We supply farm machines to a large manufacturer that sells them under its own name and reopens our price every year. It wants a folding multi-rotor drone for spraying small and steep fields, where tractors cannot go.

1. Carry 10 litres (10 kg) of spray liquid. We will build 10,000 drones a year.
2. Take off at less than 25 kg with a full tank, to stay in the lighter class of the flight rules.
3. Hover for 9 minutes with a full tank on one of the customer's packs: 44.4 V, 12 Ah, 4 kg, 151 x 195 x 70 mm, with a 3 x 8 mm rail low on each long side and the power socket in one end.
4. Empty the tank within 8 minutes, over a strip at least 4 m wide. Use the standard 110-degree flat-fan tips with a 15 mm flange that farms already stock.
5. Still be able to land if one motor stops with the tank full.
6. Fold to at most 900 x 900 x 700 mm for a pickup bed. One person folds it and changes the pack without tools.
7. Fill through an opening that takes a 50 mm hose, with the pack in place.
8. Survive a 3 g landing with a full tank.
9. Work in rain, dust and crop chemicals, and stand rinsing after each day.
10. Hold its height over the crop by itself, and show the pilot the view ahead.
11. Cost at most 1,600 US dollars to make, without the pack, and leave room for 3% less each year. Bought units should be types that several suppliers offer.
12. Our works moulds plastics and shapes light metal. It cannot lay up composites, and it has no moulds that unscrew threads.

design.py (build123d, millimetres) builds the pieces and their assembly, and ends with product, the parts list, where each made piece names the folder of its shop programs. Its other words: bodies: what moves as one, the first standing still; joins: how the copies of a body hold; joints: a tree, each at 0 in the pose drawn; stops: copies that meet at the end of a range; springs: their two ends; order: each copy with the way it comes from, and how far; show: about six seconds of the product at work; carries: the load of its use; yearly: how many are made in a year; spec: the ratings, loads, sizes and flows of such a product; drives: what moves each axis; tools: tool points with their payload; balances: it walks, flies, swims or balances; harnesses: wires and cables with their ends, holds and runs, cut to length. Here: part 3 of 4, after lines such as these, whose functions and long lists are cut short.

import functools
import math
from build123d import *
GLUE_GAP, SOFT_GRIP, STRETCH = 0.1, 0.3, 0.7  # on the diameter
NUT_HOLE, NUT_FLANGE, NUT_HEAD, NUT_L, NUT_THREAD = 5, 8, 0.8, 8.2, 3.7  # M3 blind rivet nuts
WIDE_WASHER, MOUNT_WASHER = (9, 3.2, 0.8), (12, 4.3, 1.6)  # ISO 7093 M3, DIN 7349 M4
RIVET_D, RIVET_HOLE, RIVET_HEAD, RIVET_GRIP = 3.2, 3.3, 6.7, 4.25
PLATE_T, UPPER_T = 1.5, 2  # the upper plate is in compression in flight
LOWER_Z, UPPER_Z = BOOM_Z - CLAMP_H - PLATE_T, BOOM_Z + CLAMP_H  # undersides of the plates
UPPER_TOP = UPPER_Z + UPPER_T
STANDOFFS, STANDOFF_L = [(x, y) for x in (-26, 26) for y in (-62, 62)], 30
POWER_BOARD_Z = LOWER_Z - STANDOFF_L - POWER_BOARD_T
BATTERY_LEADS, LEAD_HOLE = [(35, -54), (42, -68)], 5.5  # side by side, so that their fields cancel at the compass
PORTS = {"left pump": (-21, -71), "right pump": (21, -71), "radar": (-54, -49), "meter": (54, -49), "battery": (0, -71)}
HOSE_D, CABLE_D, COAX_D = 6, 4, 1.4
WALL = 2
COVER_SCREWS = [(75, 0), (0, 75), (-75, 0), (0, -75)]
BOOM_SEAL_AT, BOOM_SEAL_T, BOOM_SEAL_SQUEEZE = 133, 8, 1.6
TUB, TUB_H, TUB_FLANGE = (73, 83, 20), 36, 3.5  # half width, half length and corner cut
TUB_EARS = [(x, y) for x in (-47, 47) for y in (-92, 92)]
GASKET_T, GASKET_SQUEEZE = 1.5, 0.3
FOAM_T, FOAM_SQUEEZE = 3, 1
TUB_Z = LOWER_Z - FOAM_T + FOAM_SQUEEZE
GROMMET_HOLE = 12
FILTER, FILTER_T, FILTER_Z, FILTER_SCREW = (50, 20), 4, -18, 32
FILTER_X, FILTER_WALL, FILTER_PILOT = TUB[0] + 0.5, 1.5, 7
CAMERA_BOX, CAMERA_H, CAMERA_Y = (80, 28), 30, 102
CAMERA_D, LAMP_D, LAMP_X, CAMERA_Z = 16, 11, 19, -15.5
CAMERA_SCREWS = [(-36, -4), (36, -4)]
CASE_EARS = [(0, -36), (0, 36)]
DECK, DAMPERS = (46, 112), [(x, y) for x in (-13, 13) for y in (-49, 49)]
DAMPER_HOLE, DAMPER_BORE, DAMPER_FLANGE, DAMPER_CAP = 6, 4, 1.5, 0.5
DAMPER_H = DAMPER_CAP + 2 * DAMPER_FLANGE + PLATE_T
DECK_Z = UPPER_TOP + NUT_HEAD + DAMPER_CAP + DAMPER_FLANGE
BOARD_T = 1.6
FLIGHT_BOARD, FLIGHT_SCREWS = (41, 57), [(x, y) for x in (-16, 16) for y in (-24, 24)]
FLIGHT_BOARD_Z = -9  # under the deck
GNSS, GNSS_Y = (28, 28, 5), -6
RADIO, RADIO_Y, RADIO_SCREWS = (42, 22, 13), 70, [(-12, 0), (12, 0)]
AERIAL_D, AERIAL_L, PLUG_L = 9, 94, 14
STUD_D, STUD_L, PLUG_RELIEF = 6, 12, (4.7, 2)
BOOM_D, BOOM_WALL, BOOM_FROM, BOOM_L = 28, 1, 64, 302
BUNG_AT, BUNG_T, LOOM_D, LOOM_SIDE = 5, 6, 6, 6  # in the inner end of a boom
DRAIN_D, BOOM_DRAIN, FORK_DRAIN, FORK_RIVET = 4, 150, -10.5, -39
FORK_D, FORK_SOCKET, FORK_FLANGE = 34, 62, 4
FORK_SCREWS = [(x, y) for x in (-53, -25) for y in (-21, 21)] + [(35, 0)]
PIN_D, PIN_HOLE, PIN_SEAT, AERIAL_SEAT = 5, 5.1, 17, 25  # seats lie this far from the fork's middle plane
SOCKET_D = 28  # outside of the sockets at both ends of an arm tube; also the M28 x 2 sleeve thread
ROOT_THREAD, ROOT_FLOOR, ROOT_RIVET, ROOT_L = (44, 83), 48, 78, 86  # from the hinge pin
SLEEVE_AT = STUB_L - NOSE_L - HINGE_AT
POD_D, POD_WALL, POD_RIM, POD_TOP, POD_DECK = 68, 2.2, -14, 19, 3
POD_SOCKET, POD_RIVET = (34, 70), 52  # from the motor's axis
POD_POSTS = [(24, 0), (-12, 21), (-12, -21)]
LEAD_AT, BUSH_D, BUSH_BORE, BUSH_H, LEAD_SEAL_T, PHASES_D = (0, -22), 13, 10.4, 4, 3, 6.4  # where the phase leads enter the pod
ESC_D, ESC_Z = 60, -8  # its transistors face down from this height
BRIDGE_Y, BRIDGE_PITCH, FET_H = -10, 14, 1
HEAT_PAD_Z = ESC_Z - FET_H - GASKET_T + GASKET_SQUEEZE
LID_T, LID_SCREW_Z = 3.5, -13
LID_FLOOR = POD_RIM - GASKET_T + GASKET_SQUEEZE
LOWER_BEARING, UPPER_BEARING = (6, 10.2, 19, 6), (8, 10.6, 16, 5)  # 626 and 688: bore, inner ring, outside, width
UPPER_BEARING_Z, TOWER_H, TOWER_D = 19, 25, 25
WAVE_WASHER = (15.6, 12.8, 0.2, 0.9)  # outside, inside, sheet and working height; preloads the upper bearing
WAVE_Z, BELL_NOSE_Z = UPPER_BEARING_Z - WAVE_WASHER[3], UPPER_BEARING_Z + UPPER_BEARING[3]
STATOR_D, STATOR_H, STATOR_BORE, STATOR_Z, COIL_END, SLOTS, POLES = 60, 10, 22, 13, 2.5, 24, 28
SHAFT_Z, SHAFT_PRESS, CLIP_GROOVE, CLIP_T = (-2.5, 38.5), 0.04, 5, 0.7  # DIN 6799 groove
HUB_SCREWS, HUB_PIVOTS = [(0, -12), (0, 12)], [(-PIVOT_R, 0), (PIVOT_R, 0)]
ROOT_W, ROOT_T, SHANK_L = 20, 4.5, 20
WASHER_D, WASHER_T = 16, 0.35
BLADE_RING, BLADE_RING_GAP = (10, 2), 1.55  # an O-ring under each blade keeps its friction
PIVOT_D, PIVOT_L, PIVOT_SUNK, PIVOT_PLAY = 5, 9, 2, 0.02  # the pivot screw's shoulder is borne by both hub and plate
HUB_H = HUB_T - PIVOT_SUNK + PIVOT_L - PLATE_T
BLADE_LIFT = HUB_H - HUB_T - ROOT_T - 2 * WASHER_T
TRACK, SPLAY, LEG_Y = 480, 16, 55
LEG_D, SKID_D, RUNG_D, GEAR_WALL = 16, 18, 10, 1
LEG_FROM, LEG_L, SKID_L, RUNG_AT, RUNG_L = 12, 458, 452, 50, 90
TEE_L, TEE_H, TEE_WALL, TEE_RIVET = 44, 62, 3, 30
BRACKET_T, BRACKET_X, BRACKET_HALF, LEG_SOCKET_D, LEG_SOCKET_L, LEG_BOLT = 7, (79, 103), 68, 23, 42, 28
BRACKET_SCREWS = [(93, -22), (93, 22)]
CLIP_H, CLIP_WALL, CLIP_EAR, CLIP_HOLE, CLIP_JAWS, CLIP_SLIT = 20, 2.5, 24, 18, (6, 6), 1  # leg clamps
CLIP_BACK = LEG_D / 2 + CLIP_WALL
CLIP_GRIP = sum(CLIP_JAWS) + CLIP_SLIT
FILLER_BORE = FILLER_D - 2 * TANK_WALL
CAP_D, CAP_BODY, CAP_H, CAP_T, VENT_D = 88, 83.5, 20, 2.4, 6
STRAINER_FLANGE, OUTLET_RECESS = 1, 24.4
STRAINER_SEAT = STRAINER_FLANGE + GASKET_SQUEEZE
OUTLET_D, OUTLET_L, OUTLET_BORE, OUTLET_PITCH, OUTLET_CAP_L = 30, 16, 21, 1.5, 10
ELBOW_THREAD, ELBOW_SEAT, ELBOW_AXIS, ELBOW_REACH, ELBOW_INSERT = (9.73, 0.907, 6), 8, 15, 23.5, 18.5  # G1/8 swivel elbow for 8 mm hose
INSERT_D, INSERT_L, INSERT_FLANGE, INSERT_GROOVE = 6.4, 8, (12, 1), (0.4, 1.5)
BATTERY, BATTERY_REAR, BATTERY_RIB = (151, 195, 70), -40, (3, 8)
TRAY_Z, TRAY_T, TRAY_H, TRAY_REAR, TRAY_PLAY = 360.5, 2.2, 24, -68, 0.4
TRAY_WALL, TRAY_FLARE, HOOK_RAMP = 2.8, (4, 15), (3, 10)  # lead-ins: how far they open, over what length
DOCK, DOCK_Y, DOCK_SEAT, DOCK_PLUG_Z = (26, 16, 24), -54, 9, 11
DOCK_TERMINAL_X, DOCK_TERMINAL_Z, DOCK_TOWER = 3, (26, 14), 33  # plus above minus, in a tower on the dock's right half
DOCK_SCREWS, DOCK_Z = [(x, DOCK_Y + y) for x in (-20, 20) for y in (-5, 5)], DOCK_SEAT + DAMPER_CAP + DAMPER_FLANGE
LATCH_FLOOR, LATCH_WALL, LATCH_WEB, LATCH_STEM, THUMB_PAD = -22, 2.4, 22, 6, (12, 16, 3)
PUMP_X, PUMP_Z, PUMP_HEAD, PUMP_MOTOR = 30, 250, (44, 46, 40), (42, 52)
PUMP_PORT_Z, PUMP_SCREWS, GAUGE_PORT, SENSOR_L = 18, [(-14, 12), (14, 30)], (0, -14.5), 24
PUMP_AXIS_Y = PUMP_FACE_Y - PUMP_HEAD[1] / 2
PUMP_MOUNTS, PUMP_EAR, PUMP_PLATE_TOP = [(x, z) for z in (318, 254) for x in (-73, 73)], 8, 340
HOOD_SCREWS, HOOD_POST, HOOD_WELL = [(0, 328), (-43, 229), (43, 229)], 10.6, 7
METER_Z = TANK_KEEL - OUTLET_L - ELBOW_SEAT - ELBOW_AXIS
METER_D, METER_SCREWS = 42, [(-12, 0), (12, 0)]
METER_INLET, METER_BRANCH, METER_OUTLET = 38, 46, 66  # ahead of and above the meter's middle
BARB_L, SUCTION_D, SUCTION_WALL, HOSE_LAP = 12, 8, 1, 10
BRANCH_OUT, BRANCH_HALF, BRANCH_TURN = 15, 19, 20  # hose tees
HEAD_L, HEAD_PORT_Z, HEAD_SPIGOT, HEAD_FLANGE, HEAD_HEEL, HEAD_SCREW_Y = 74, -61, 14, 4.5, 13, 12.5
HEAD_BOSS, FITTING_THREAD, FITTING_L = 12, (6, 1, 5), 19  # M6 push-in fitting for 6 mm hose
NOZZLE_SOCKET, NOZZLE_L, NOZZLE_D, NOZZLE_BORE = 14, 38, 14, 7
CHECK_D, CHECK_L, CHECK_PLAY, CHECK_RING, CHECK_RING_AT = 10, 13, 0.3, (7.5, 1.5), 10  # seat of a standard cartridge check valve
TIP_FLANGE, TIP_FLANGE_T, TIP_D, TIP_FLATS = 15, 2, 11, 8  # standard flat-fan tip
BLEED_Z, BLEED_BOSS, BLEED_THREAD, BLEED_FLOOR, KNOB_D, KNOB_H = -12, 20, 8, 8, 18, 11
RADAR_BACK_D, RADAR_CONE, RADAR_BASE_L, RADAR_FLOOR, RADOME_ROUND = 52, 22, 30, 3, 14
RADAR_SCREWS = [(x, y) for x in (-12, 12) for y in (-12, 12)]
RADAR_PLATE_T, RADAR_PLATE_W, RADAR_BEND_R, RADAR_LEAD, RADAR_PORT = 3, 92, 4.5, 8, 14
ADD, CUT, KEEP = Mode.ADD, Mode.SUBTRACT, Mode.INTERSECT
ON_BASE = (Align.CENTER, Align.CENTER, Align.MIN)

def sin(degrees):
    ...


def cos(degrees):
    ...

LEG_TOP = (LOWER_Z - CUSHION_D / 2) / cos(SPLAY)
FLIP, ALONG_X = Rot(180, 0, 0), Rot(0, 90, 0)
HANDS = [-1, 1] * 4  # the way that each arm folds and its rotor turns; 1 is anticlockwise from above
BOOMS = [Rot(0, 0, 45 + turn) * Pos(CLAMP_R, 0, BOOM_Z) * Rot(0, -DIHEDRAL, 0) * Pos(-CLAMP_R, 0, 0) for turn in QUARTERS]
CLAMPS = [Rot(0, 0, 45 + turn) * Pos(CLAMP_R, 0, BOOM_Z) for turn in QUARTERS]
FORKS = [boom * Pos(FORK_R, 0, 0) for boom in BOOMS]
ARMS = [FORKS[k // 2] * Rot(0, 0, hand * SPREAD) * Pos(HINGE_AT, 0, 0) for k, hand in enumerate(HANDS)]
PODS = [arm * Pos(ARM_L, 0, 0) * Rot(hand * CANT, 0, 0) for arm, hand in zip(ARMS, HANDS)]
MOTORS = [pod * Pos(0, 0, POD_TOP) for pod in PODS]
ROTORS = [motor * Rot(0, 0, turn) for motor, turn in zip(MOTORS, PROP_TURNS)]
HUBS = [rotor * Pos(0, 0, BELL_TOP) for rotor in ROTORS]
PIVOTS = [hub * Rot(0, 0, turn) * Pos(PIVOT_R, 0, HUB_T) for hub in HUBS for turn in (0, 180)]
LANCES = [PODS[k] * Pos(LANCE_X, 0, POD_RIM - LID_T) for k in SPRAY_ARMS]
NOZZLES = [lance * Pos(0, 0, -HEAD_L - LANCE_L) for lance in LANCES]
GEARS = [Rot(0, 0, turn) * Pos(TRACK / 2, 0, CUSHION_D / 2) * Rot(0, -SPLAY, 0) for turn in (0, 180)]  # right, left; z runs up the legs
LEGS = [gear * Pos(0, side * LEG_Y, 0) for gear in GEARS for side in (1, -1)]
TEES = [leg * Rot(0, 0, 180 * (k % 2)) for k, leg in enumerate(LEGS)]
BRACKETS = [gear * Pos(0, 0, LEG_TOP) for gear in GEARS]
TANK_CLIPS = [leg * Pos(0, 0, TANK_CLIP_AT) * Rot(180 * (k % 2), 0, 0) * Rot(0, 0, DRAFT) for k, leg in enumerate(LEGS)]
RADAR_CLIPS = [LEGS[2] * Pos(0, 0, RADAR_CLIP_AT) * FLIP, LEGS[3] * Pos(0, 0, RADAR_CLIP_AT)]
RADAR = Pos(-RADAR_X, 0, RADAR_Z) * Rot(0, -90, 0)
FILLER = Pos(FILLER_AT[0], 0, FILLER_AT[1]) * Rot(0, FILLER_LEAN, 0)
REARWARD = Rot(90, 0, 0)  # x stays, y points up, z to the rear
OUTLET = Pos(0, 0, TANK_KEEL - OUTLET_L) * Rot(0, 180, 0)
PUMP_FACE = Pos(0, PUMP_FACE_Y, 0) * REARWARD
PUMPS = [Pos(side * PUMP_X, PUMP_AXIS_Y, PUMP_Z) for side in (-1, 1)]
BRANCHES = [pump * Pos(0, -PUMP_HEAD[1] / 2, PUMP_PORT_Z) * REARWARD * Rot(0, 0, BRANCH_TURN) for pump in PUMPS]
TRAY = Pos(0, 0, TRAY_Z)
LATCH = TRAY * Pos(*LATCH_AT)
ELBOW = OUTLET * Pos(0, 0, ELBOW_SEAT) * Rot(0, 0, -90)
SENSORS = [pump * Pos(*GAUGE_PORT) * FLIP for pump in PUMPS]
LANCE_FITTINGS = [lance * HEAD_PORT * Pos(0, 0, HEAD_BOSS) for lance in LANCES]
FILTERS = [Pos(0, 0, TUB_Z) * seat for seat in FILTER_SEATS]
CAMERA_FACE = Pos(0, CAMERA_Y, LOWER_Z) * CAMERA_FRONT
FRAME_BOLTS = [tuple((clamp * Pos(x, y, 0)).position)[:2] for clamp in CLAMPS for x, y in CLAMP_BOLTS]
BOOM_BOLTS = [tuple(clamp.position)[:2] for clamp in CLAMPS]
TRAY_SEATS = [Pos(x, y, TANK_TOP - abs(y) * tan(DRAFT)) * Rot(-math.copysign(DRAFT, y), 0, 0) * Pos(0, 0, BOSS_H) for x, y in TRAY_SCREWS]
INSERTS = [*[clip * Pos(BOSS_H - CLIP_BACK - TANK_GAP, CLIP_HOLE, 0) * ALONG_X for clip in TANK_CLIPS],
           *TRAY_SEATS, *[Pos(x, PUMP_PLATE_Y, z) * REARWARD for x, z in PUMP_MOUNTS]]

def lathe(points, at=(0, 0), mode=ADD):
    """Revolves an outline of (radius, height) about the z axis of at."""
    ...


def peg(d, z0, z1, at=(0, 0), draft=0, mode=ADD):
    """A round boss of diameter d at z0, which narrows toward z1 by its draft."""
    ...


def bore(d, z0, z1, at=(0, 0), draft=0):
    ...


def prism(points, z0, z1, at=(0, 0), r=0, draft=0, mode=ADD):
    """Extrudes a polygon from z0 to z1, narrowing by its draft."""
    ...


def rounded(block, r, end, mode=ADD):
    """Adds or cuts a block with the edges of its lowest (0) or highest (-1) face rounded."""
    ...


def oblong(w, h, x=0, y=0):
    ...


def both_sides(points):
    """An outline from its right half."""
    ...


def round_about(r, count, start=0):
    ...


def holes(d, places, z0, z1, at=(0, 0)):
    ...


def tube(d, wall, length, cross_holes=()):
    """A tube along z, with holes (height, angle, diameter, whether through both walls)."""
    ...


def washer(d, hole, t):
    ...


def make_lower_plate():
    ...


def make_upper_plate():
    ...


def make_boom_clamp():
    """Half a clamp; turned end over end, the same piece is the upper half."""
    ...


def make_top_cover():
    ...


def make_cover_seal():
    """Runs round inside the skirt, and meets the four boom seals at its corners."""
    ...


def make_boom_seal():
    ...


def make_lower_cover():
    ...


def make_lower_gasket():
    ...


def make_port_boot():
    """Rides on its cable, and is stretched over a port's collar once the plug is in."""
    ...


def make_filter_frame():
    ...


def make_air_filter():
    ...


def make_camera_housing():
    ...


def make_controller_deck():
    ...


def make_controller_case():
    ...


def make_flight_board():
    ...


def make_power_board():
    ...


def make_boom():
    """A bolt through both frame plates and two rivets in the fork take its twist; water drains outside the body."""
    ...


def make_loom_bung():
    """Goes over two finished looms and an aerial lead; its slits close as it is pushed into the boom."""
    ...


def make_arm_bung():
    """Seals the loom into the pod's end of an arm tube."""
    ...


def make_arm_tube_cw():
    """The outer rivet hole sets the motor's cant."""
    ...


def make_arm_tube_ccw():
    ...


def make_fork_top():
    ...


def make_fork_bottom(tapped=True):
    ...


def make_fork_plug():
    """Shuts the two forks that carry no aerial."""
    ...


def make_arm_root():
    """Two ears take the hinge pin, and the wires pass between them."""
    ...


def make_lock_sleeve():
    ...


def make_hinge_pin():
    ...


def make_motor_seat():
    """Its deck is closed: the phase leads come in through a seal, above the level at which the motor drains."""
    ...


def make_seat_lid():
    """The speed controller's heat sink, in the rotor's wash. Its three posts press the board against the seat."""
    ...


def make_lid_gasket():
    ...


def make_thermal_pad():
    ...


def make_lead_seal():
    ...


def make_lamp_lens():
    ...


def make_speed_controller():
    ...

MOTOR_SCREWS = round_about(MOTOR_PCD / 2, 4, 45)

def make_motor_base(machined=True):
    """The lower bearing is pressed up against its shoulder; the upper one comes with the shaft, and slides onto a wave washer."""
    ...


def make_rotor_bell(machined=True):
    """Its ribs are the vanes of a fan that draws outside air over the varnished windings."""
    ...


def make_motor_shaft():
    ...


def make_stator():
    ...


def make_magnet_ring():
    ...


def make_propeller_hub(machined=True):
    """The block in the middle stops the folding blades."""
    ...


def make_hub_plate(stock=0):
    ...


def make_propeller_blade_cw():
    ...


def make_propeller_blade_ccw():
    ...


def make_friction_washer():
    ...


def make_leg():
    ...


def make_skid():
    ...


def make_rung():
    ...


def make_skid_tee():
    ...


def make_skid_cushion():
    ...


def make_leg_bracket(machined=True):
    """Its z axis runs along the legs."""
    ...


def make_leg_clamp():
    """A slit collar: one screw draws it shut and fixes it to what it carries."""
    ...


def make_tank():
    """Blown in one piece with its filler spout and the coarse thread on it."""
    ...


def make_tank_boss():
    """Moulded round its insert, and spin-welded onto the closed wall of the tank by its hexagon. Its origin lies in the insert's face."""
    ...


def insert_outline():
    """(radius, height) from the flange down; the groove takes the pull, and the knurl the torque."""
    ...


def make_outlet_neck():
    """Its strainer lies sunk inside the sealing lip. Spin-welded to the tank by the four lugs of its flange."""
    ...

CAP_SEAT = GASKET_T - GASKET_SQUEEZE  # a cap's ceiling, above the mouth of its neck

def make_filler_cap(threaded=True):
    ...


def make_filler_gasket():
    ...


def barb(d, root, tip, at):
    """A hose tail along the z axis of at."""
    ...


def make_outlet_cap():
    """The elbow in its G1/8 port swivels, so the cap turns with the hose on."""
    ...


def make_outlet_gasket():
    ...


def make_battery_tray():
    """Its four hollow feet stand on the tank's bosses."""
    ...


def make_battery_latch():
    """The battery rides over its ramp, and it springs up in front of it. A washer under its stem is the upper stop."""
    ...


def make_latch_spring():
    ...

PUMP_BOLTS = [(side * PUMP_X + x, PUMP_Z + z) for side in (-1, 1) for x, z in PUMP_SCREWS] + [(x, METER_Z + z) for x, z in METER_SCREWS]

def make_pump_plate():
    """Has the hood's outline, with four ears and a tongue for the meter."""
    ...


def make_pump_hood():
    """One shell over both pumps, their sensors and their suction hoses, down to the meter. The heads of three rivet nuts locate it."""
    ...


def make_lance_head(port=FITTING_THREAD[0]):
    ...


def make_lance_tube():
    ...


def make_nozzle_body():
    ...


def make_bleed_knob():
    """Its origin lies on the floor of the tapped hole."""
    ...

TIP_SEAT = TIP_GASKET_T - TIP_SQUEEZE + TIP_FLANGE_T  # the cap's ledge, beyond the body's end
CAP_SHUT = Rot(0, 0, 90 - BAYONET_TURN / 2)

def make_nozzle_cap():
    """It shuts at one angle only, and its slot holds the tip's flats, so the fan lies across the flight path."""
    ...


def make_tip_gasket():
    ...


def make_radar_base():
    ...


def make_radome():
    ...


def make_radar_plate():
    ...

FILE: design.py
# Bought units

def make_battery():
    width, length, height = BATTERY
    with BuildPart() as pack:
        Box(width, length, height, align=(Align.CENTER, Align.MIN, Align.MIN))
        fillet(pack.edges().filter_by_position(Axis.Z, 1, height), 7)
        rounded(prism(oblong(width + 2 * BATTERY_RIB[0], length - 16, y=length / 2), 0, BATTERY_RIB[1], r=2.5, mode=Mode.PRIVATE), 1.2, 0)
        prism(oblong(84, 22, y=46), 12 - length, -length, Plane.XZ, r=6, mode=CUT)  # hand grip
        prism(oblong(86, 7, y=53), 4 - length, -length, Plane.XZ)
        for side in (-1, 1):
            for y in range(35, 170, 25):
                prism(oblong(2, 12, side * width / 2, y), 28, height - 10, mode=CUT)
        prism(oblong(24.4, 12.4, y=DOCK_Z + DOCK_PLUG_Z - TRAY_T), 0, -11, Plane.XZ, r=3, mode=CUT)  # power socket
    return pack.part


def make_battery_dock():
    """Floats on four grommets, and follows the battery within the play of its rails."""
    with BuildPart() as dock:
        prism(oblong(50, 19, y=DOCK_Y), 0, PLATE_T, r=4)
        prism(oblong(*DOCK[:2], y=DOCK_Y), 0, DOCK[2], r=3)
        prism(oblong(DOCK[0] / 2, DOCK[1], DOCK[0] / 4, DOCK_Y), DOCK[2], DOCK_TOWER, r=3)
        prism(oblong(24, 12, y=DOCK_PLUG_Z), -DOCK_Y, -BATTERY_REAR - 10, Plane.XZ, r=3)
        chamfer(dock.edges().group_by(Axis.Y)[-1], 1.5)
        holes(DAMPER_HOLE, DOCK_SCREWS, 0, PLATE_T)
        for z in DOCK_TERMINAL_Z:
            bore(11, DOCK_TERMINAL_X, DOCK[0] / 2, Pos(0, DOCK_Y, z) * ALONG_X)
    return dock.part


def make_pump():
    (w, deep, h), (d, length) = PUMP_HEAD, PUMP_MOTOR
    back, rear = Pos(0, deep / 2, 0) * REARWARD, Pos(0, -deep / 2, PUMP_PORT_Z) * REARWARD
    with BuildPart() as pump:
        prism(oblong(w, deep), 0, h, r=4)
        peg(d, h, h + length)
        chamfer(pump.edges().sort_by(Axis.Z)[-1], 2)
        for at in oblong(w - 10, deep - 10):
            peg(5.5, 0, -2, at)
        peg(14, 0, w / 2 + 6, Pos(0, 0, PUMP_PORT_Z) * ALONG_X)  # cap of the bypass valve, from outlet back to inlet
        barb(6.4, 0, BARB_L, FLIP)
        bore(10, 0, 8, GAUGE_PORT)
        bore(3, 0, PUMP_PORT_Z, GAUGE_PORT)  # into the outlet
        bore(4.2, -BARB_L, PUMP_PORT_Z + 2)
        bore(4, -deep / 2, 0, rear)
        bore(10, -8, 0, rear)
        holes(3, PUMP_SCREWS, 0, 8, back)
        bore(30.4, h + 5.8, h + length - 5.8)
        bore(5.05, h - 14.2, h + length - 2)
        bore(16, h - 14.2, h - 6)
    return pump.part


def make_pump_shaft():
    h, length = PUMP_HEAD[2], PUMP_MOTOR[1]
    with BuildPart() as shaft:
        peg(5, h - 14, h + length - 2.2)
        peg(30, h + 6, h + length - 6)
        peg(12, h - 14, h - 8, (1.2, 0))  # eccentric
    return shaft.part


def make_flow_meter():
    deep, branch = PUMP_HEAD[1] / 2, Pos(0, 0, METER_BRANCH) * ALONG_X
    with BuildPart() as meter:
        peg(METER_D, -deep, deep, REARWARD)
        fillet(meter.edges().sort_by(Axis.Y)[0], 8)
        peg(12, 0, METER_BRANCH)
        peg(14, -PUMP_X - 7, PUMP_X + 7, branch)
        for at, root, tip in ((REARWARD * FLIP, 0, METER_INLET), ((-PUMP_X, 0), METER_BRANCH, METER_OUTLET), ((PUMP_X, 0), METER_BRANCH, METER_OUTLET)):
            barb(6.4, root, tip, at)
            bore(4.2, root, tip, at)
        bore(5, -PUMP_X - 3, PUMP_X + 3, branch)
        bore(6, -3, METER_BRANCH + 3)
        holes(3, METER_SCREWS, -deep, 8 - deep, REARWARD)
    return meter.part


def suction_hose(between_tails):
    return tube(SUCTION_D, SUCTION_WALL, between_tails + 2 * HOSE_LAP)


def make_hose_tee():
    run = Pos(0, 0, BRANCH_OUT) * ALONG_X
    with BuildPart() as tee:
        peg(10, -7, BRANCH_OUT)
        prism(round_about(7.5, 6), 0, 5)
        lathe([(0, -BRANCH_HALF), (5.5, -BRANCH_HALF), (5.5, 2 - BRANCH_HALF), (4.5, 2 - BRANCH_HALF), (6, 4 - BRANCH_HALF), (6, BRANCH_HALF - 4), (4.5, BRANCH_HALF - 2), (5.5, BRANCH_HALF - 2), (5.5, BRANCH_HALF), (0, BRANCH_HALF)], run)
        bore(4.2, -BRANCH_HALF, BRANCH_HALF, run)
        bore(4, -7, BRANCH_OUT)
    return tee.part


def make_pressure_sensor():
    with BuildPart() as sensor:
        peg(10, -7, 0)
        prism(round_about(7.5, 6), 0, 5)
        lathe([(0, 5), (6, 5), (6, SENSOR_L - 5), (3, SENSOR_L - 3), (3, SENSOR_L), (0, SENSOR_L)])
        bore(3, -7, 0)
    return sensor.part


def make_elbow_stud():
    with BuildPart() as stud:
        peg(ELBOW_THREAD[0], -ELBOW_THREAD[2], 0)
        prism(round_about(6.5 / cos(30), 6), 0, 5)
        peg(7.6, 0, 9)
        bore(5.6, -ELBOW_THREAD[2], 9)
    return stud.part


def make_elbow_body():
    out = Pos(0, 0, ELBOW_AXIS) * ALONG_X
    with BuildPart() as body:
        peg(15, 5.1, ELBOW_AXIS + 7.5)
        fillet(body.edges().sort_by(Axis.Z)[-1], 5)
        push_in_mouth(14.6, SUCTION_D, ELBOW_REACH, ELBOW_INSERT, out)
        bore(7.7, 5, 9.1)
        bore(5.6, 5, ELBOW_AXIS + 3)
        bore(5.4, 0, ELBOW_REACH, out)
    return body.part


def push_in_mouth(d, hose, length, insert, at=(0, 0)):
    """The barrel of a push-in fitting, with its release collar."""
    r, collar = d / 2, hose / 2 + 2
    lathe([(0, 0), (r, 0), (r, length - 3.1), (r - 0.6, length - 2.5), (collar - 1, length - 2.5), (collar - 1, length - 1.4), (collar, length - 1.4), (collar, length), (0, length)], at)
    bore(hose, length - insert, length, at)


def make_lance_fitting():
    with BuildPart() as fitting:
        peg(FITTING_THREAD[0], -FITTING_THREAD[2], 0)
        prism(round_about(6 / cos(30), 6), 0, 4)
        push_in_mouth(11.8, HOSE_D, FITTING_L, 17)
        bore(3, -FITTING_THREAD[2], FITTING_L)
    return fitting.part


def make_check_valve():
    """Keeps the tank from siphoning out through a nozzle when its pump stands."""
    with BuildPart() as valve:
        peg(CHECK_D - CHECK_PLAY, 0, -CHECK_L)
        chamfer(valve.edges().sort_by(Axis.Z)[0], 0.6)
        lathe(oblong(2, 2, CHECK_RING[0] / 2 + 1.1, -CHECK_RING_AT), mode=CUT)
        bore(4, 0, -CHECK_L)  # poppet and spring
    return valve.part


def make_spray_tip():
    with BuildPart() as tip:
        lathe([(3, 0), (TIP_FLANGE / 2, 0), (TIP_FLANGE / 2, TIP_FLANGE_T), (TIP_D / 2, TIP_FLANGE_T), (TIP_D / 2, 7), (3.5, 9), (0.5, 9), (0.5, 6), (3, 4)])
        prism([(0, 6.8), (1.2, 9.2), (-1.2, 9.2)], -TIP_D, TIP_D, Plane.YZ, mode=CUT)
        for side in (-1, 1):
            prism(oblong(TIP_D, 2, y=side * (TIP_FLATS / 2 + 1)), TIP_FLANGE_T, 9, mode=CUT)
    return tip.part


def strainer(flange, d, depth, bevel=0):
    r = d / 2
    with BuildPart() as basket:
        lathe([(flange / 2 - bevel, 0), (flange / 2, STRAINER_FLANGE), (r - 1, STRAINER_FLANGE), (r - 3, 1 - depth), (0, 1 - depth), (0, -depth), (r - 2, -depth), (r, 0)])
        holes(d / 6, [(0, 0), *round_about(d / 4.6, 6)], -depth, 1 - depth)  # mesh
    return basket.part


def make_filler_strainer():
    return strainer(FILLER_BORE + 2 * STRAINER_FLANGE - 0.1, FILLER_BORE - 2, 22, STRAINER_FLANGE)


def make_outlet_strainer():
    return strainer(OUTLET_RECESS - 0.4, OUTLET_BORE - 0.4, 22)


def grommet(hole, inside, flange, panel, lip=2):
    """The panel lies under z = 0."""
    with BuildPart() as ring:
        with BuildSketch(Plane.XZ) as section:
            Polygon((inside / 2, -panel - lip), (flange / 2, -panel - lip), (flange / 2, -panel), (hole / 2, -panel), (hole / 2, 0), (flange / 2, 0), (flange / 2, lip), (inside / 2, lip), align=None)
            fillet(section.vertices().group_by(Axis.X)[-1], 0.4 * lip)
            fillet(section.vertices().group_by(Axis.X)[0], 0.2 * lip)
        revolve(axis=Axis.Z)
    return ring.part


def make_vent_valve():
    r = (VENT_D + SOFT_GRIP) / 2
    with BuildPart() as valve:
        lathe([(0.5, -7), (r - 1.5, -7), (r + 0.5, -CAP_T - 0.6), (r + 0.5, -CAP_T), (r, -CAP_T), (r, 0), (5.5, 0), (5, 1.5), (0.5, 1.5)])
    return valve.part


def make_aerial():
    r = AERIAL_D / 2
    with BuildPart() as aerial:
        lathe([(0, -STUD_L), (STUD_D / 2, -STUD_L), (STUD_D / 2, 0), (r + 1.5, 0), (r + 1.5, 16), (r - 1, 24), (r - 1, 49), (r, 54), (r, AERIAL_L), (0, AERIAL_L)])
        fillet(aerial.edges().sort_by(Axis.Z)[-1], 3)
    return aerial.part


def eye(d):
    """A camera or lamp in a round case, with a bezel and a domed window."""
    with BuildPart() as unit:
        lathe([(0, -22), (d / 2, -22), (d / 2, 0), (d / 2 + 1.5, 0), (d / 2 + 1, 2), (d / 2 - 1, 2), (d / 2 - 1, 1), (d / 4, 2.2), (0, 2.6)])
    return unit.part


def make_radio():
    with BuildPart() as radio:
        prism(oblong(*RADIO[:2]), 0, RADIO[2], r=2)
        with Locations((0, 0, RADIO[2])), GridLocations(4.5, 1, 8, 1):
            Box(1.5, RADIO[1] - 4, 4, align=ON_BASE)
        holes(3, RADIO_SCREWS, 0, 8)
    return radio.part


def make_satellite_receiver():
    with BuildPart() as receiver:
        prism(oblong(*GNSS[:2]), 0, GNSS[2] - 2, r=2)
        prism(oblong(25, 25), 0, GNSS[2], r=3)
    return receiver.part


def make_scanner_motor():
    with BuildPart() as motor:
        lathe([(0, 0), (22, 0), (22, 20), (20, 24), (4.05, 24), (4.05, 14), (15.2, 14), (15.2, 8.8), (0, 8.8)])
        holes(3, RADAR_SCREWS, 0, 7)
    return motor.part


def make_scanner_antenna():
    with BuildPart() as antenna:
        lathe([(0, 9), (15, 9), (15, 13.8), (4, 13.8), (4, 25), (24, 25), (24, 28), (0, 28)])
        prism(oblong(3, 44), 28, 128)
        for side in (-1, 1):
            prism(oblong(3, 82, side * 3), 40, 132)  # antenna and signal boards
    return antenna.part


# Standard parts

def hex_socket(across, top, depth):
    prism(round_about(across / 2 / cos(30), 6), top, top - depth, mode=CUT)


@functools.cache
def button_screw(d, length):
    """ISO 7380."""
    r, h = 0.95 * d, 0.55 * d
    with BuildPart() as screw:
        with BuildSketch(Plane.XZ):
            with BuildLine():
                Polyline((0.45 * r, h), (0, h), (0, -length), (0.38 * d, -length), (d / 2, 0.12 * d - length), (d / 2, 0), (r, 0), (r, 0.15 * h))
                RadiusArc((r, 0.15 * h), (0.45 * r, h), -1.2 * r)
            make_face()
        revolve(axis=Axis.Z)
        hex_socket({3: 2, 4: 2.5}[d], h, 0.6 * h)
    return screw.part


def cap_screw(d, length):
    """ISO 4762."""
    r = 0.75 * d + 0.5
    with BuildPart() as screw:
        lathe([(0, -length), (0.38 * d, -length), (d / 2, 0.12 * d - length), (d / 2, 0), (r, 0), (r, 0.9 * d), (r - 0.1 * d, d), (0, d)])
        hex_socket({3: 2.5, 4: 3}[d], d, 0.55 * d)
    return screw.part


@functools.cache
def tapping_screw(d, length):
    r, h = 0.95 * d, 0.83 * d
    with BuildPart() as screw:
        lathe([(0, -length), (0.1 * d, -length), (d / 2, 0.8 * d - length), (d / 2, 0), (r, 0), (r, 0.58 * h), (0.65 * r, h), (0, h)])
        for size in ((d, d / 4), (d / 4, d)):
            prism(oblong(*size), h / 2, h, mode=CUT)
    return screw.part


def make_pivot_screw():
    """Its origin lies under the shoulder."""
    r = (PIVOT_D - PIVOT_PLAY) / 2
    with BuildPart() as screw:
        lathe([(0, -5), (1.6, -5), (2, -4.5), (2, 0), (r, 0), (r, PIVOT_L), (4.75, PIVOT_L), (4.75, PIVOT_L + 2), (4.2, PIVOT_L + 2.6), (0, PIVOT_L + 2.6)])
        hex_socket(3, PIVOT_L + 2.6, 2)
    return screw.part


def locknut(d):
    """ISO 10511."""
    across = {3: 5.5, 4: 7}[d]
    with BuildPart() as nut:
        prism(round_about(across / 2 / cos(30), 6), 0, 0.8 * d)
        peg(0.94 * across, 0.8 * d, d + 1, draft=14)
        bore(d, 0, d + 1)
    return nut.part


def make_rivet_nut():
    with BuildPart() as nut:
        lathe([(1.5, -NUT_L), (2.05, -NUT_L), (NUT_HOLE / 2, 0.4 - NUT_L), (NUT_HOLE / 2, 0), (NUT_FLANGE / 2, 0), (NUT_FLANGE / 2, NUT_HEAD), (1.85, NUT_HEAD), (1.85, NUT_THREAD - NUT_L), (1.5, NUT_THREAD - NUT_L)])  # without its folded collar
    return nut.part


def make_standoff():
    with BuildPart() as standoff:
        peg(6.5, 0, STANDOFF_L)
        chamfer(standoff.edges().filter_by(GeomType.CIRCLE), 0.44)
        prism(round_about(2.75 / cos(30), 6, 30), 0, STANDOFF_L, mode=KEEP)
        bore(3, 0, 8)
        bore(3, STANDOFF_L - 8, STANDOFF_L)
    return standoff.part


def make_tank_insert():
    with BuildPart() as insert:
        lathe([(2, 0), *insert_outline(), (2, -INSERT_L)])  # knurled
    return insert.part


def make_damper_sleeve():
    with BuildPart() as sleeve:
        peg(WIDE_WASHER[0], 0, DAMPER_CAP)
        peg(DAMPER_BORE, 0, DAMPER_H)
        bore(3.1, 0, DAMPER_H)
    return sleeve.part


def make_rivet():
    r, back = RIVET_D / 2, -RIVET_GRIP
    with BuildPart() as rivet:
        lathe([(0, 0.4), (1, 0.4), (1, 1.3), (2.2, 1.05), (RIVET_HEAD / 2, 0.45), (RIVET_HEAD / 2, 0), (r, 0), (r, back), (r + 0.6, back - 0.2), (r + 0.7, back - 1.3), (r, back - 3), (0, back - 3)])
    return rivet.part


def make_wave_washer():
    outside, inside, sheet, high = WAVE_WASHER
    rims = [Edge.make_spline([(d / 2 * cos(a), d / 2 * sin(a), (high - sheet) / 2 * (1 + cos(3 * a))) for a in range(0, 360, 10)], periodic=True) for d in (inside, outside)]
    with BuildPart() as spring:
        extrude(Face.make_surface_from_curves(*rims), sheet, dir=(0, 0, 1))
    return spring.part


def o_ring(inside, cord):
    with BuildPart() as ring:
        Torus((inside + cord) / 2, cord / 2)
    return ring.part


def make_shaft_clip():
    with BuildPart() as clip:
        add(washer(11, CLIP_GROOVE, CLIP_T))
        prism(oblong(6, 4.1, 3), 0, CLIP_T, mode=CUT)
    return clip.part


def bearing_rings(inside, between, outside, width):
    """The inner ring with its raceway, and the outer ring with the row of balls and both seals."""
    a, b, c, edge = inside / 2, between / 2, outside / 2, 0.3
    ball = (c - b) / 3
    with BuildPart() as inner:
        lathe([(a + edge, 0), (b, 0), (b, width), (a + edge, width), (a, width - edge), (a, edge)])
        with Locations((0, 0, width / 2)):
            Torus(b + ball / 3, ball + 0.05, mode=CUT)
    with BuildPart() as outer:
        lathe([(b + 0.05, 0), (c - edge, 0), (c, edge), (c, width - edge), (c - edge, width), (b + 0.05, width)])
        with Locations((0, 0, width / 2)):
            Torus(b + ball / 3, ball)
    return inner.part, outer.part


# Assembly

def copies(piece, places):
    return [place * piece for place in places]


def spots(frames, points, z=0, turn=Location()):
    """A place at each point, in each frame."""
    return [frame * Pos(x, y, z) * turn for frame in frames for x, y in points]


def moved(frames, by):
    return [frame * by for frame in frames]


BODY = [Location()]
NUTTED_BOLTS = [(x, y) for x, y in FRAME_BOLTS if abs(x) < BRACKET_X[0]]
CLIP_SCREW = Pos(CLIP_GRIP - CLIP_BACK, CLIP_HOLE, 0) * ALONG_X
BLADE_ON_PIVOT = Pos(0, 0, BLADE_LIFT + WASHER_T + ROOT_T / 2)
NOZZLE_ENDS = moved(NOZZLES, Pos(0, 0, -NOZZLE_L) * FLIP)

AERIAL_SEATS = moved(FORKS, Pos(0, 0, -AERIAL_SEAT) * FLIP)
LEG_TUBES = moved(TEES, Pos(0, 0, LEG_FROM))
DAMPER_SEATS = spots(BODY, DAMPERS, UPPER_TOP + NUT_HEAD) + spots([TRAY], DOCK_SCREWS, DOCK_SEAT)
DAMPER_TOPS = moved(DAMPER_SEATS, Pos(0, 0, DAMPER_H + WIDE_WASHER[2]))
LATCH_STOP = LATCH * Pos(0, 0, LATCH_FLOOR - LATCH_WALL) * FLIP
ARM_BUNGS = moved(PODS, Pos(-POD_SOCKET[0] - BUNG_T - 1, 0, 0) * ALONG_X)
LEAD_SEALS = spots(PODS, [LEAD_AT], POD_TOP + BUSH_H - LEAD_SEAL_T)
MOUNT_SEATS = moved(TRAY_SEATS, Pos(0, 0, TRAY_WALL)) + spots([PUMP_FACE], PUMP_MOUNTS)
MOUNT_TOPS = moved(MOUNT_SEATS, Pos(0, 0, MOUNT_WASHER[2]))
FASTENERS = {  # each goes in along its own z axis
    "Frame bolt": spots(BODY, FRAME_BOLTS, UPPER_TOP),
    "Frame nut": spots(BODY, NUTTED_BOLTS, LOWER_Z, FLIP),
    "Boom bolt": spots(BODY, BOOM_BOLTS, UPPER_TOP),
    "Boom nut": spots(BODY, BOOM_BOLTS, LOWER_Z, FLIP),
    "Rivet nut": spots(BODY, TUB_EARS, LOWER_Z, FLIP) + spots(BODY, COVER_SCREWS + DAMPERS, UPPER_TOP) + spots([PUMP_FACE], HOOD_SCREWS),
    "Bracket screw": spots(BODY, both_sides(BRACKET_SCREWS), LOWER_Z + PLATE_T),
    "Standoff screw": spots(BODY, STANDOFFS, LOWER_Z + PLATE_T) + spots(BODY, STANDOFFS, POWER_BOARD_Z, FLIP),
    "Lower cover screw": spots(BODY, TUB_EARS, TUB_Z - WALL, FLIP),
    "Top cover screw": spots(BODY, COVER_SCREWS, UPPER_TOP + NUT_HEAD + WALL),
    "Filter screw": spots(FILTERS, [(-FILTER_SCREW, 0), (FILTER_SCREW, 0)], FILTER_WALL),
    "Camera screw": spots([Pos(0, CAMERA_Y)], CAMERA_SCREWS, LOWER_Z + PLATE_T),
    "Radio screw": spots([Pos(0, RADIO_Y)], RADIO_SCREWS, LOWER_Z, FLIP),
    "Flight board screw": spots(BODY, FLIGHT_SCREWS, DECK_Z + FLIGHT_BOARD_Z + BOARD_T),
    "Case screw": spots(BODY, CASE_EARS, DECK_Z + PLATE_T),
    "Damper screw": DAMPER_TOPS[:4],
    "Fork screw": spots(FORKS, FORK_SCREWS, -FORK_FLANGE, FLIP),
    "Hinge pin": moved(ARMS, Pos(0, 0, PIN_SEAT)),
    "Hinge nut": moved(ARMS, Pos(0, 0, -PIN_SEAT) * FLIP),
    "Rivet": moved(ARMS, Pos(ROOT_RIVET, 0, -SOCKET_D / 2) * FLIP) + moved(PODS, Pos(-POD_RIVET, 0, -SOCKET_D / 2) * FLIP) + moved(TEES, Pos(LEG_D / 2 + TEE_WALL, 0, TEE_RIVET) * ALONG_X)
    + [fork * half * Pos(FORK_RIVET, 0, FORK_D / 2) for fork in FORKS for half in (Location(), FLIP)],
    "Motor screw": spots(PODS, MOTOR_SCREWS, POD_TOP - POD_DECK, FLIP),
    "Lid screw": spots(PODS, POD_POSTS, LID_SCREW_Z, FLIP),
    "Hub screw": spots(HUBS, HUB_SCREWS, HUB_H + PLATE_T),
    "Pivot screw": moved(PIVOTS, Pos(0, 0, -PIVOT_SUNK)),
    "Leg bolt": moved(LEGS, Pos(LEG_SOCKET_D / 2 + 0.04, 0, LEG_TOP - LEG_BOLT) * ALONG_X),
    "Leg nut": moved(LEGS, Pos(-LEG_SOCKET_D / 2 - 0.04, 0, LEG_TOP - LEG_BOLT) * ALONG_X * FLIP),
    "Tank screw": moved(INSERTS[:4], Pos(0, 0, CLIP_GRIP)),
    "Mount washer": MOUNT_SEATS,
    "Tray screw": MOUNT_TOPS[:4],
    "Dock screw": DAMPER_TOPS[4:],
    "Latch screw": [LATCH_STOP * Pos(0, 0, WIDE_WASHER[2])],
    "Pump screw": spots([PUMP_FACE], PUMP_BOLTS, -PLATE_T, FLIP),
    "Pump plate screw": MOUNT_TOPS[4:],
    "Hood screw": spots([PUMP_FACE], HOOD_SCREWS, NUT_HEAD + WALL),
    "Lance screw": spots(LANCES, [(0, -HEAD_SCREW_Y), (0, HEAD_SCREW_Y)], -HEAD_FLANGE, FLIP),
    "Radar screw": spots([RADAR], RADAR_SCREWS, -RADAR_PLATE_T, FLIP),
    "Radar clamp screw": moved(RADAR_CLIPS, CLIP_SCREW * Pos(0, 0, -CLIP_GRIP - RADAR_PLATE_T) * FLIP),
    "Radar clamp nut": moved(RADAR_CLIPS, CLIP_SCREW),
}

if __name__ == "__main__":
    lower_inner, lower_outer = bearing_rings(*LOWER_BEARING)
    upper_inner, upper_outer = bearing_rings(*UPPER_BEARING)
    assembly = Compound(children=[
        Pos(0, 0, LOWER_Z) * make_lower_plate(),  # Lower plate-1
        Pos(0, 0, UPPER_Z) * make_upper_plate(),  # Upper plate-1
        *copies(make_boom_clamp(), CLAMPS + moved(CLAMPS, Rot(0, 180, 0))),  # Boom clamp
        make_top_cover(),  # Top cover-1
        Pos(0, 0, LOWER_Z + PLATE_T) * make_cover_seal(),  # Cover seal-1
        *copies(make_boom_seal(), moved(BOOMS, Plane.YZ.offset(BOOM_SEAL_AT).location)),  # Boom seal
        Pos(0, 0, TUB_Z) * make_lower_cover(),  # Lower cover-1
        Pos(0, 0, LOWER_Z - FOAM_T) * make_lower_gasket(),  # Lower gasket-1
        *copies(make_port_boot(), spots(BODY, PORTS.values(), TUB_Z - TUB_H)),  # Port boot
        *copies(make_filter_frame(), FILTERS),  # Filter frame
        *copies(make_air_filter(), FILTERS),  # Air filter
        *copies(grommet(GROMMET_HOLE, 7, 15, WALL), spots(BODY, BATTERY_LEADS, TUB_Z - TUB_H, FLIP)),  # Lead grommet
        Pos(0, CAMERA_Y, LOWER_Z) * make_camera_housing(),  # Camera housing-1
        CAMERA_FACE * eye(CAMERA_D),  # Camera-1
        *copies(eye(LAMP_D), spots([CAMERA_FACE], [(-LAMP_X, 0), (LAMP_X, 0)])),  # Spot lamp
        Pos(0, 0, POWER_BOARD_Z) * make_power_board(),  # Power board-1
        *copies(make_standoff(), spots(BODY, STANDOFFS, LOWER_Z - STANDOFF_L)),  # Standoff
        Pos(0, 0, DECK_Z) * make_controller_deck(),  # Controller deck-1
        Pos(0, 0, DECK_Z) * make_controller_case(),  # Controller case-1
        Pos(0, 0, DECK_Z + FLIGHT_BOARD_Z) * make_flight_board(),  # Flight board-1
        *copies(grommet(DAMPER_HOLE, DAMPER_BORE, 9, PLATE_T, DAMPER_FLANGE), moved(DAMPER_SEATS, Pos(0, 0, DAMPER_H - DAMPER_FLANGE))),  # Damper
        *copies(make_damper_sleeve(), DAMPER_SEATS),  # Damper sleeve
        *copies(washer(*WIDE_WASHER), [*moved(DAMPER_SEATS, Pos(0, 0, DAMPER_H)), LATCH_STOP]),  # Wide washer
        Pos(0, GNSS_Y, DECK_Z + PLATE_T) * make_satellite_receiver(),  # Satellite receiver-1
        Pos(0, RADIO_Y, LOWER_Z + PLATE_T) * make_radio(),  # Radio-1
        *copies(make_aerial(), AERIAL_SEATS[::2]),  # Aerial
        *copies(make_fork_plug(), AERIAL_SEATS[1::2]),  # Fork plug
        *copies(make_boom(), moved(BOOMS, Pos(BOOM_FROM, 0, 0) * ALONG_X)),  # Boom
        *copies(make_loom_bung(), moved(BOOMS, Pos(BOOM_FROM + BUNG_AT, 0, 0) * ALONG_X)),  # Loom bung
        *copies(make_fork_top(), FORKS),  # Fork top
        *copies(make_fork_bottom(), moved(FORKS, FLIP)),  # Fork bottom
        *copies(make_hinge_pin(), FASTENERS["Hinge pin"]),  # Hinge pin
        *copies(make_arm_root(), ARMS),  # Arm root
        *copies(make_lock_sleeve(), moved(ARMS, Pos(SLEEVE_AT, 0, 0) * ALONG_X)),  # Lock sleeve
        *copies(make_arm_tube_cw(), moved(ARMS[::2], Pos(ROOT_FLOOR, 0, 0) * ALONG_X)),  # Arm tube CW
        *copies(make_arm_tube_ccw(), moved(ARMS[1::2], Pos(ROOT_FLOOR, 0, 0) * ALONG_X)),  # Arm tube CCW
        *copies(make_motor_seat(), PODS),  # Motor seat
        *copies(make_arm_bung(), ARM_BUNGS),  # Arm bung
        *copies(make_lead_seal(), LEAD_SEALS),  # Lead seal
        *copies(make_seat_lid(), PODS),  # Seat lid
        *copies(make_lid_gasket(), moved(PODS, Pos(0, 0, LID_FLOOR))),  # Lid gasket
        *copies(make_thermal_pad(), moved(PODS, Pos(0, -BRIDGE_Y, HEAT_PAD_Z))),  # Thermal pad
        *copies(make_lamp_lens(), PODS),  # Lamp lens
        *copies(make_speed_controller(), moved(PODS, Pos(0, 0, ESC_Z + BOARD_T) * FLIP)),  # Speed controller
        *copies(make_motor_base(), MOTORS),  # Motor base
        *copies(make_stator(), moved(MOTORS, Pos(0, 0, STATOR_Z))),  # Stator
        *copies(lower_outer, MOTORS),  # Lower bearing outer
        *copies(lower_inner, MOTORS),  # Lower bearing inner
        *copies(make_wave_washer(), moved(MOTORS, Pos(0, 0, WAVE_Z))),  # Wave washer
        *copies(upper_outer, moved(MOTORS, Pos(0, 0, UPPER_BEARING_Z))),  # Upper bearing outer
        *copies(upper_inner, moved(MOTORS, Pos(0, 0, UPPER_BEARING_Z))),  # Upper bearing inner
        *copies(make_rotor_bell(), ROTORS),  # Rotor bell
        *copies(make_magnet_ring(), ROTORS),  # Magnet ring
        *copies(make_motor_shaft(), ROTORS),  # Motor shaft
        *copies(make_shaft_clip(), moved(MOTORS, Pos(0, 0, -CLIP_T))),  # Shaft clip
        *copies(make_propeller_hub(), HUBS),  # Propeller hub
        *copies(make_hub_plate(), moved(HUBS, Pos(0, 0, HUB_H))),  # Hub plate
        *copies(make_propeller_blade_cw(), [pivot * BLADE_ON_PIVOT for n, pivot in enumerate(PIVOTS) if HANDS[n // 2] < 0]),  # Propeller blade CW
        *copies(make_propeller_blade_ccw(), [pivot * BLADE_ON_PIVOT for n, pivot in enumerate(PIVOTS) if HANDS[n // 2] > 0]),  # Propeller blade CCW
        *copies(make_friction_washer(), moved(PIVOTS, Pos(0, 0, BLADE_LIFT)) + moved(PIVOTS, Pos(0, 0, BLADE_LIFT + WASHER_T + ROOT_T))),  # Friction washer
        *copies(o_ring(*BLADE_RING), moved(PIVOTS, Pos(0, 0, BLADE_LIFT - BLADE_RING_GAP / 2))),  # Blade ring
        *copies(make_leg_bracket(), BRACKETS),  # Leg bracket
        *copies(make_leg(), LEG_TUBES),  # Leg
        *copies(make_skid_tee(), TEES),  # Skid tee
        *copies(make_skid(), moved(GEARS, REARWARD * Pos(0, 0, -SKID_L / 2))),  # Skid
        *copies(make_rung(), moved(GEARS, REARWARD * Pos(0, RUNG_AT, -RUNG_L / 2))),  # Rung
        *copies(make_skid_cushion(), moved(TEES, Pos(0, SKID_L / 2 - LEG_Y, 0) * Rot(-90, 0, 0))),  # Skid cushion
        *copies(make_leg_clamp(), moved(TANK_CLIPS, Rot(0, 180, 0)) + RADAR_CLIPS),  # Leg clamp
        make_tank(),  # Tank-1
        *copies(make_tank_boss(), INSERTS),  # Tank boss
        *copies(make_tank_insert(), INSERTS),  # Tank insert
        OUTLET * make_outlet_neck(),  # Outlet neck-1
        FILLER * make_filler_cap(),  # Filler cap-1
        FILLER * Pos(0, 0, CAP_SEAT - GASKET_T) * make_filler_gasket(),  # Filler gasket-1
        FILLER * Pos(0, 0, CAP_SEAT + CAP_T) * make_vent_valve(),  # Vent valve-1
        FILLER * Pos(0, 0, -STRAINER_SEAT) * make_filler_strainer(),  # Filler strainer-1
        OUTLET * make_outlet_cap(),  # Outlet cap-1
        ELBOW * make_elbow_stud(),  # Elbow stud-1
        ELBOW * make_elbow_body(),  # Elbow body-1
        OUTLET * Pos(0, 0, CAP_SEAT - GASKET_T) * make_outlet_gasket(),  # Outlet gasket-1
        OUTLET * Pos(0, 0, -STRAINER_SEAT) * make_outlet_strainer(),  # Outlet strainer-1
        TRAY * make_battery_tray(),  # Battery tray-1
        TRAY * Pos(0, BATTERY_REAR, TRAY_T) * make_battery(),  # Battery-1
        TRAY * Pos(0, 0, DOCK_Z) * make_battery_dock(),  # Battery dock-1
        LATCH * make_battery_latch(),  # Battery latch-1
        LATCH * Pos(0, 0, LATCH_FLOOR) * make_latch_spring(),  # Latch spring-1
        PUMP_FACE * Pos(0, 0, -PLATE_T) * make_pump_plate(),  # Pump plate-1
        PUMP_FACE * make_pump_hood(),  # Pump hood-1
        *copies(make_pump(), PUMPS),  # Pump
        *copies(make_pump_shaft(), PUMPS),  # Pump shaft
        *copies(make_hose_tee(), BRANCHES),  # Hose tee
        *copies(make_pressure_sensor(), SENSORS),  # Pressure sensor
        Pos(0, PUMP_AXIS_Y, METER_Z) * make_flow_meter(),  # Flow meter-1
        ELBOW * Pos(ELBOW_REACH - ELBOW_INSERT, 0, ELBOW_AXIS) * ALONG_X * suction_hose(ELBOW_INSERT - ELBOW_REACH - PUMP_AXIS_Y - METER_INLET - HOSE_LAP),  # Tank hose-1
        *copies(suction_hose(PUMP_Z - BARB_L - METER_Z - METER_OUTLET), moved(PUMPS, Pos(0, 0, METER_Z + METER_OUTLET - HOSE_LAP - PUMP_Z))),  # Pump hose
        *copies(make_lance_head(), LANCES),  # Lance head
        *copies(make_lance_fitting(), LANCE_FITTINGS),  # Lance fitting
        *copies(make_lance_tube(), NOZZLES),  # Lance tube
        *copies(make_nozzle_body(), NOZZLES),  # Nozzle body
        *copies(make_bleed_knob(), moved(NOZZLES, Pos(BLEED_FLOOR, 0, BLEED_Z) * ALONG_X)),  # Bleed knob
        *copies(make_check_valve(), NOZZLE_ENDS),  # Check valve
        *copies(o_ring(*CHECK_RING), moved(NOZZLE_ENDS, Pos(0, 0, -CHECK_RING_AT))),  # Valve ring
        *copies(make_tip_gasket(), NOZZLE_ENDS),  # Tip gasket
        *copies(make_spray_tip(), moved(NOZZLE_ENDS, Pos(0, 0, TIP_SEAT - TIP_FLANGE_T))),  # Spray tip
        *copies(make_nozzle_cap(), moved(NOZZLE_ENDS, CAP_SHUT)),  # Nozzle cap
        make_radar_plate(),  # Radar plate-1
        RADAR * grommet(RADAR_LEAD, 5, 12, RADAR_PLATE_T, 1.5),  # Radar grommet-1
        RADAR * make_radar_base(),  # Radar base-1
        RADAR * Pos(0, 0, RADAR_BASE_L) * make_radome(),  # Radome-1
        RADAR * Pos(0, 0, RADAR_FLOOR) * make_scanner_motor(),  # Scanner motor-1
        RADAR * Pos(0, 0, RADAR_FLOOR) * make_scanner_antenna(),  # Scanner antenna-1
        *copies(cap_screw(3, 45), FASTENERS["Frame bolt"]),  # Frame bolt
        *copies(locknut(3), FASTENERS["Frame nut"]),  # Frame nut
        *copies(cap_screw(4, 45), FASTENERS["Boom bolt"]),  # Boom bolt
        *copies(locknut(4), FASTENERS["Boom nut"]),  # Boom nut
        *copies(make_rivet_nut(), FASTENERS["Rivet nut"]),  # Rivet nut
        *copies(button_screw(4, 8), FASTENERS["Bracket screw"]),  # Bracket screw
        *copies(button_screw(3, 8), FASTENERS["Standoff screw"]),  # Standoff screw
        *copies(button_screw(3, 12), FASTENERS["Lower cover screw"]),  # Lower cover screw
        *copies(button_screw(3, 12), FASTENERS["Top cover screw"]),  # Top cover screw
        *copies(tapping_screw(2.2, 6.5), FASTENERS["Filter screw"]),  # Filter screw
        *copies(tapping_screw(2.9, 9.5), FASTENERS["Camera screw"]),  # Camera screw
        *copies(button_screw(3, 8), FASTENERS["Radio screw"]),  # Radio screw
        *copies(tapping_screw(2.2, 6.5), FASTENERS["Flight board screw"]),  # Flight board screw
        *copies(tapping_screw(2.9, 9.5), FASTENERS["Case screw"]),  # Case screw
        *copies(button_screw(3, 16), FASTENERS["Damper screw"]),  # Damper screw
        *copies(tapping_screw(2.9, 13), FASTENERS["Fork screw"]),  # Fork screw
        *copies(locknut(4), FASTENERS["Hinge nut"]),  # Hinge nut
        *copies(make_rivet(), FASTENERS["Rivet"]),  # Rivet
        *copies(button_screw(3, 10), FASTENERS["Motor screw"]),  # Motor screw
        *copies(tapping_screw(2.9, 13), FASTENERS["Lid screw"]),  # Lid screw
        *copies(button_screw(3, 20), FASTENERS["Hub screw"]),  # Hub screw
        *copies(make_pivot_screw(), FASTENERS["Pivot screw"]),  # Pivot screw
        *copies(button_screw(4, 30), FASTENERS["Leg bolt"]),  # Leg bolt
        *copies(locknut(4), FASTENERS["Leg nut"]),  # Leg nut
        *copies(button_screw(4, 20), FASTENERS["Tank screw"]),  # Tank screw
        *copies(washer(*MOUNT_WASHER), MOUNT_SEATS),  # Mount washer
        *copies(button_screw(4, 10), FASTENERS["Tray screw"]),  # Tray screw
        *copies(tapping_screw(2.9, 13), FASTENERS["Dock screw"]),  # Dock screw
        *copies(tapping_screw(2.9, 9.5), FASTENERS["Latch screw"]),  # Latch screw
        *copies(button_screw(3, 8), FASTENERS["Pump screw"]),  # Pump screw
        *copies(button_screw(4, 10), FASTENERS["Pump plate screw"]),  # Pump plate screw
        *copies(button_screw(3, 12), FASTENERS["Hood screw"]),  # Hood screw
        *copies(tapping_screw(2.9, 9.5), FASTENERS["Lance screw"]),  # Lance screw
        *copies(button_screw(3, 12), FASTENERS["Radar screw"]),  # Radar screw
        *copies(button_screw(4, 25), FASTENERS["Radar clamp screw"]),  # Radar clamp screw
        *copies(locknut(4), FASTENERS["Radar clamp nut"]),  # Radar clamp nut
    ])


# Product

def at(place, *point):
    return [round(v, 4) for v in (place * Pos(*point)).position]


def way(place, *direction):
    return [round(v, 6) for v in ((place * Pos(*direction)).position - place.position).normalized()]


def names(piece, count, unit=0):
    """The names of count copies of a piece that belong to one unit, counted from 0."""
    return [f"{piece}-{unit * count + n + 1}" for n in range(count)]


def handed(piece, k, count=1):
    """The copies of a left- or right-handed piece on arm k."""
    return names(f"{piece} {'CCW' if HANDS[k] > 0 else 'CW'}", count, k // 2)


def made(material, finish, *pieces):
    return {piece: {"folder": piece.lower().replace(" ", "_"), "material": material, "finish": finish} for piece in pieces}


def standard(size, *pieces):
    return {piece: {"bought": size, "material": "stainless steel 304", "finish": "stainless steel"} for piece in pieces}


def locked(size, *pieces):
    return standard(f"{size} with locking patch", *pieces)


def unit(name, material, finish, grams, **more):
    return {"bought": name, "material": material, "finish": finish, "grams": grams, **more}


def thread(male, d, pitch, z0, z1, place=Location()):
    return {"male": male, "d": d, "pitch": pitch, "from": at(place, 0, 0, z0), "to": at(place, 0, 0, z1)}


def tapped(d, points, z0, z1, place=Location()):
    return [thread(False, d, {3: 0.5, 4: 0.7, 6: 1}[d], z0, z1, place * Pos(*point)) for point in points]


BLACK, CARBON, GRAPHITE = "#1b1b1d plastic", "#161618 paint", "#34323a paint"
LAMINATE = "aluminium 7075-T6"
MOTOR_NAME = "frameless outrunner motor 6010, 24 slots, 28 magnets, 130 KV, 44.4 V 770 W"
PUMP_NAME = "diaphragm pump with DC motor, 48 V 25 W, 4 bar, 1 l/min, FKM valves, bypass valve set to 3.5 bar"
ELBOW_NAME = "swivel push-in elbow for chemicals, G1/8, 8 mm hose, FKM seals, 10 bar"
SCANNER_NAME = "24 GHz scanning radar module with brushless motor, 12 V 12 W"
PIECES = {
    **made(LAMINATE, CARBON, "Lower plate", "Upper plate", "Boom", "Arm tube CW", "Arm tube CCW", "Leg", "Skid", "Rung"),
    **made("aluminium 5052-H32", CARBON, "Controller deck", "Radar plate", "Hub plate"),
    **made("aluminium 5052-H32", "aluminium", "Pump plate"),
    **made("aluminium 6063-T6", CARBON, "Leg clamp"),
    **made("aluminium A380", GRAPHITE, "Motor base", "Rotor bell"),
    **made("aluminium A380", CARBON, "Seat lid", "Propeller hub", "Leg bracket", "Radar base"),
    **made("stainless steel 304", "stainless steel", "Hinge pin", "Latch spring"),
    **made("stainless steel 420", "stainless steel", "Motor shaft"),
    **made("PA6-GF30", BLACK, "Boom clamp", "Fork top", "Fork bottom", "Arm root", "Motor seat", "Propeller blade CW", "Propeller blade CCW", "Skid tee", "Battery tray", "Lance head"),
    **made("PA6-GF30", "#2c2c30 plastic", "Lock sleeve"),
    **made("PC-ABS", "#f6f5f2 plastic", "Top cover"),
    **made("PC-ABS", "#2c2c30 plastic", "Lower cover", "Camera housing"),
    **made("PC-ABS", BLACK, "Filter frame", "Controller case", "Pump hood"),
    **made("ASA", "#a39fa6 plastic", "Radome"),
    **made("PC", "#b3201c plastic", "Lamp lens"),
    **made("HDPE", "#f1e2b8 plastic", "Tank", "Tank boss", "Outlet neck"),
    **made("PP", BLACK, "Filler cap", "Outlet cap"),
    **made("PA6", BLACK, "Lance tube"),
    **made("PA6", "#d4402a plastic", "Nozzle body"),
    **made("acetal (POM)", "#e0602e plastic", "Nozzle cap"),
    **made("acetal (POM)", BLACK, "Bleed knob", "Fork plug", "Battery latch"),
    **made("PET", "white plastic", "Friction washer"),
    **made("rubber EPDM", "black rubber", "Skid cushion", "Port boot", "Loom bung", "Arm bung", "Lead seal", "Lid gasket"),
    **made("silicone", "#8a8f96 plastic", "Thermal pad"),  # ceramic-filled gap pad, 3 W/m K
    **made("rubber FKM", "black rubber", "Filler gasket", "Outlet gasket", "Tip gasket"),
    **made("foam", "black rubber", "Cover seal", "Boom seal", "Lower gasket", "Air filter"),  # closed-cell EPDM seals and an open-cell filter
    **made("FR4", "green plastic", "Power board", "Flight board", "Speed controller"),
    "Stator": unit(MOTOR_NAME, "electrical steel", "copper", 118),
    "Magnet ring": unit(MOTOR_NAME, "steel", "#43302f paint", 62),
    "Battery": unit("lithium polymer battery pack 12S 44.4 V 12 Ah, with protection board, thermistor and SMBus gauge", "PC", "#202226 plastic", 4000),
    "Battery dock": unit("polarised anti-spark battery connector, 2 poles and 2 data contacts, 60 V 150 A, flange mount, screw terminals", "PA6", "#d9a520 plastic", 30),
    "Pump": unit(PUMP_NAME, "PP", "#3b2d28 plastic", 215, threads=[*tapped(3, PUMP_SCREWS, 0, 8, Pos(0, PUMP_HEAD[1] / 2, 0) * REARWARD), thread(False, 10, 1, 0, -8, Pos(0, -PUMP_HEAD[1] / 2, PUMP_PORT_Z) * REARWARD),
                                                                   thread(False, 10, 1, 0, 8, Pos(*GAUGE_PORT))]),
    "Pump shaft": unit(PUMP_NAME, "stainless steel 420", "stainless steel", 55),
    "Flow meter": unit("two-way flow meter with sockets for two pressure sensors, 5 V 0.1 W", "PP", BLACK, 70, threads=tapped(3, METER_SCREWS, -PUMP_HEAD[1] / 2, 8 - PUMP_HEAD[1] / 2, REARWARD)),
    "Hose tee": unit("push-in branch tee, 6 mm hose, M10x1", "PBT", BLACK, 12, threads=[thread(True, 10, 1, 0, -7)]),
    "Pressure sensor": unit("pressure sensor 0 to 10 bar, M10x1, 5 V 0.03 W", "stainless steel 316", "stainless steel", 16, threads=[thread(True, 10, 1, 0, -7)]),
    "Elbow stud": unit(ELBOW_NAME, "brass", "nickel", 8, threads=[thread(True, *ELBOW_THREAD[:2], 0, -ELBOW_THREAD[2])]),
    "Elbow body": unit(ELBOW_NAME, "PBT", BLACK, 6),
    "Lance fitting": unit("straight push-in fitting for chemicals, M6, 6 mm hose, FKM seals, 10 bar", "brass", "nickel", 11.4, threads=[thread(True, *FITTING_THREAD[:2], 0, -FITTING_THREAD[2])]),
    **{piece: unit("PU hose 8 x 6, cut to length", "TPU", "black rubber", grams, tube=SUCTION_D, flexible=True) for piece, grams in (("Tank hose", 3), ("Pump hose", 1.8))},
    "Check valve": unit("cartridge check valve 10 mm, opens at 0.3 bar, FKM seals", "acetal (POM)", "white plastic", 1),
    "Spray tip": unit("flat-fan spray tip 110-01, 0.38 l/min at 2.8 bar", "acetal (POM)", "#f08a3c plastic", 1.5),
    "Filler strainer": unit("basket strainer 66 mm, 50 mesh", "PP", "white plastic", 9),
    "Outlet strainer": unit("thimble strainer 21 mm, 100 mesh", "PP", "white plastic", 3),
    "Vent valve": unit("push-in rubber vent valve for a 6 mm hole", "rubber FKM", "black rubber", 0.5),
    "Lead grommet": unit("rubber grommet for a 12 mm hole, 12 x 7, 2 mm panel", "rubber", "black rubber", 1),
    "Radar grommet": unit("rubber grommet for an 8 mm hole, 8 x 5, 3 mm panel", "rubber", "black rubber", 0.5),
    "Damper": unit("anti-vibration grommet M3, for a 6 mm hole, 1.5 mm panel", "silicone", "#3d6fb5 plastic", 0.3),
    "Damper sleeve": unit("flanged spacer sleeve for an M3 anti-vibration grommet", "brass", "brass", 0.4),
    "Scanner motor": unit(SCANNER_NAME, "aluminium", "aluminium", 85, threads=tapped(3, RADAR_SCREWS, 0, 7)),
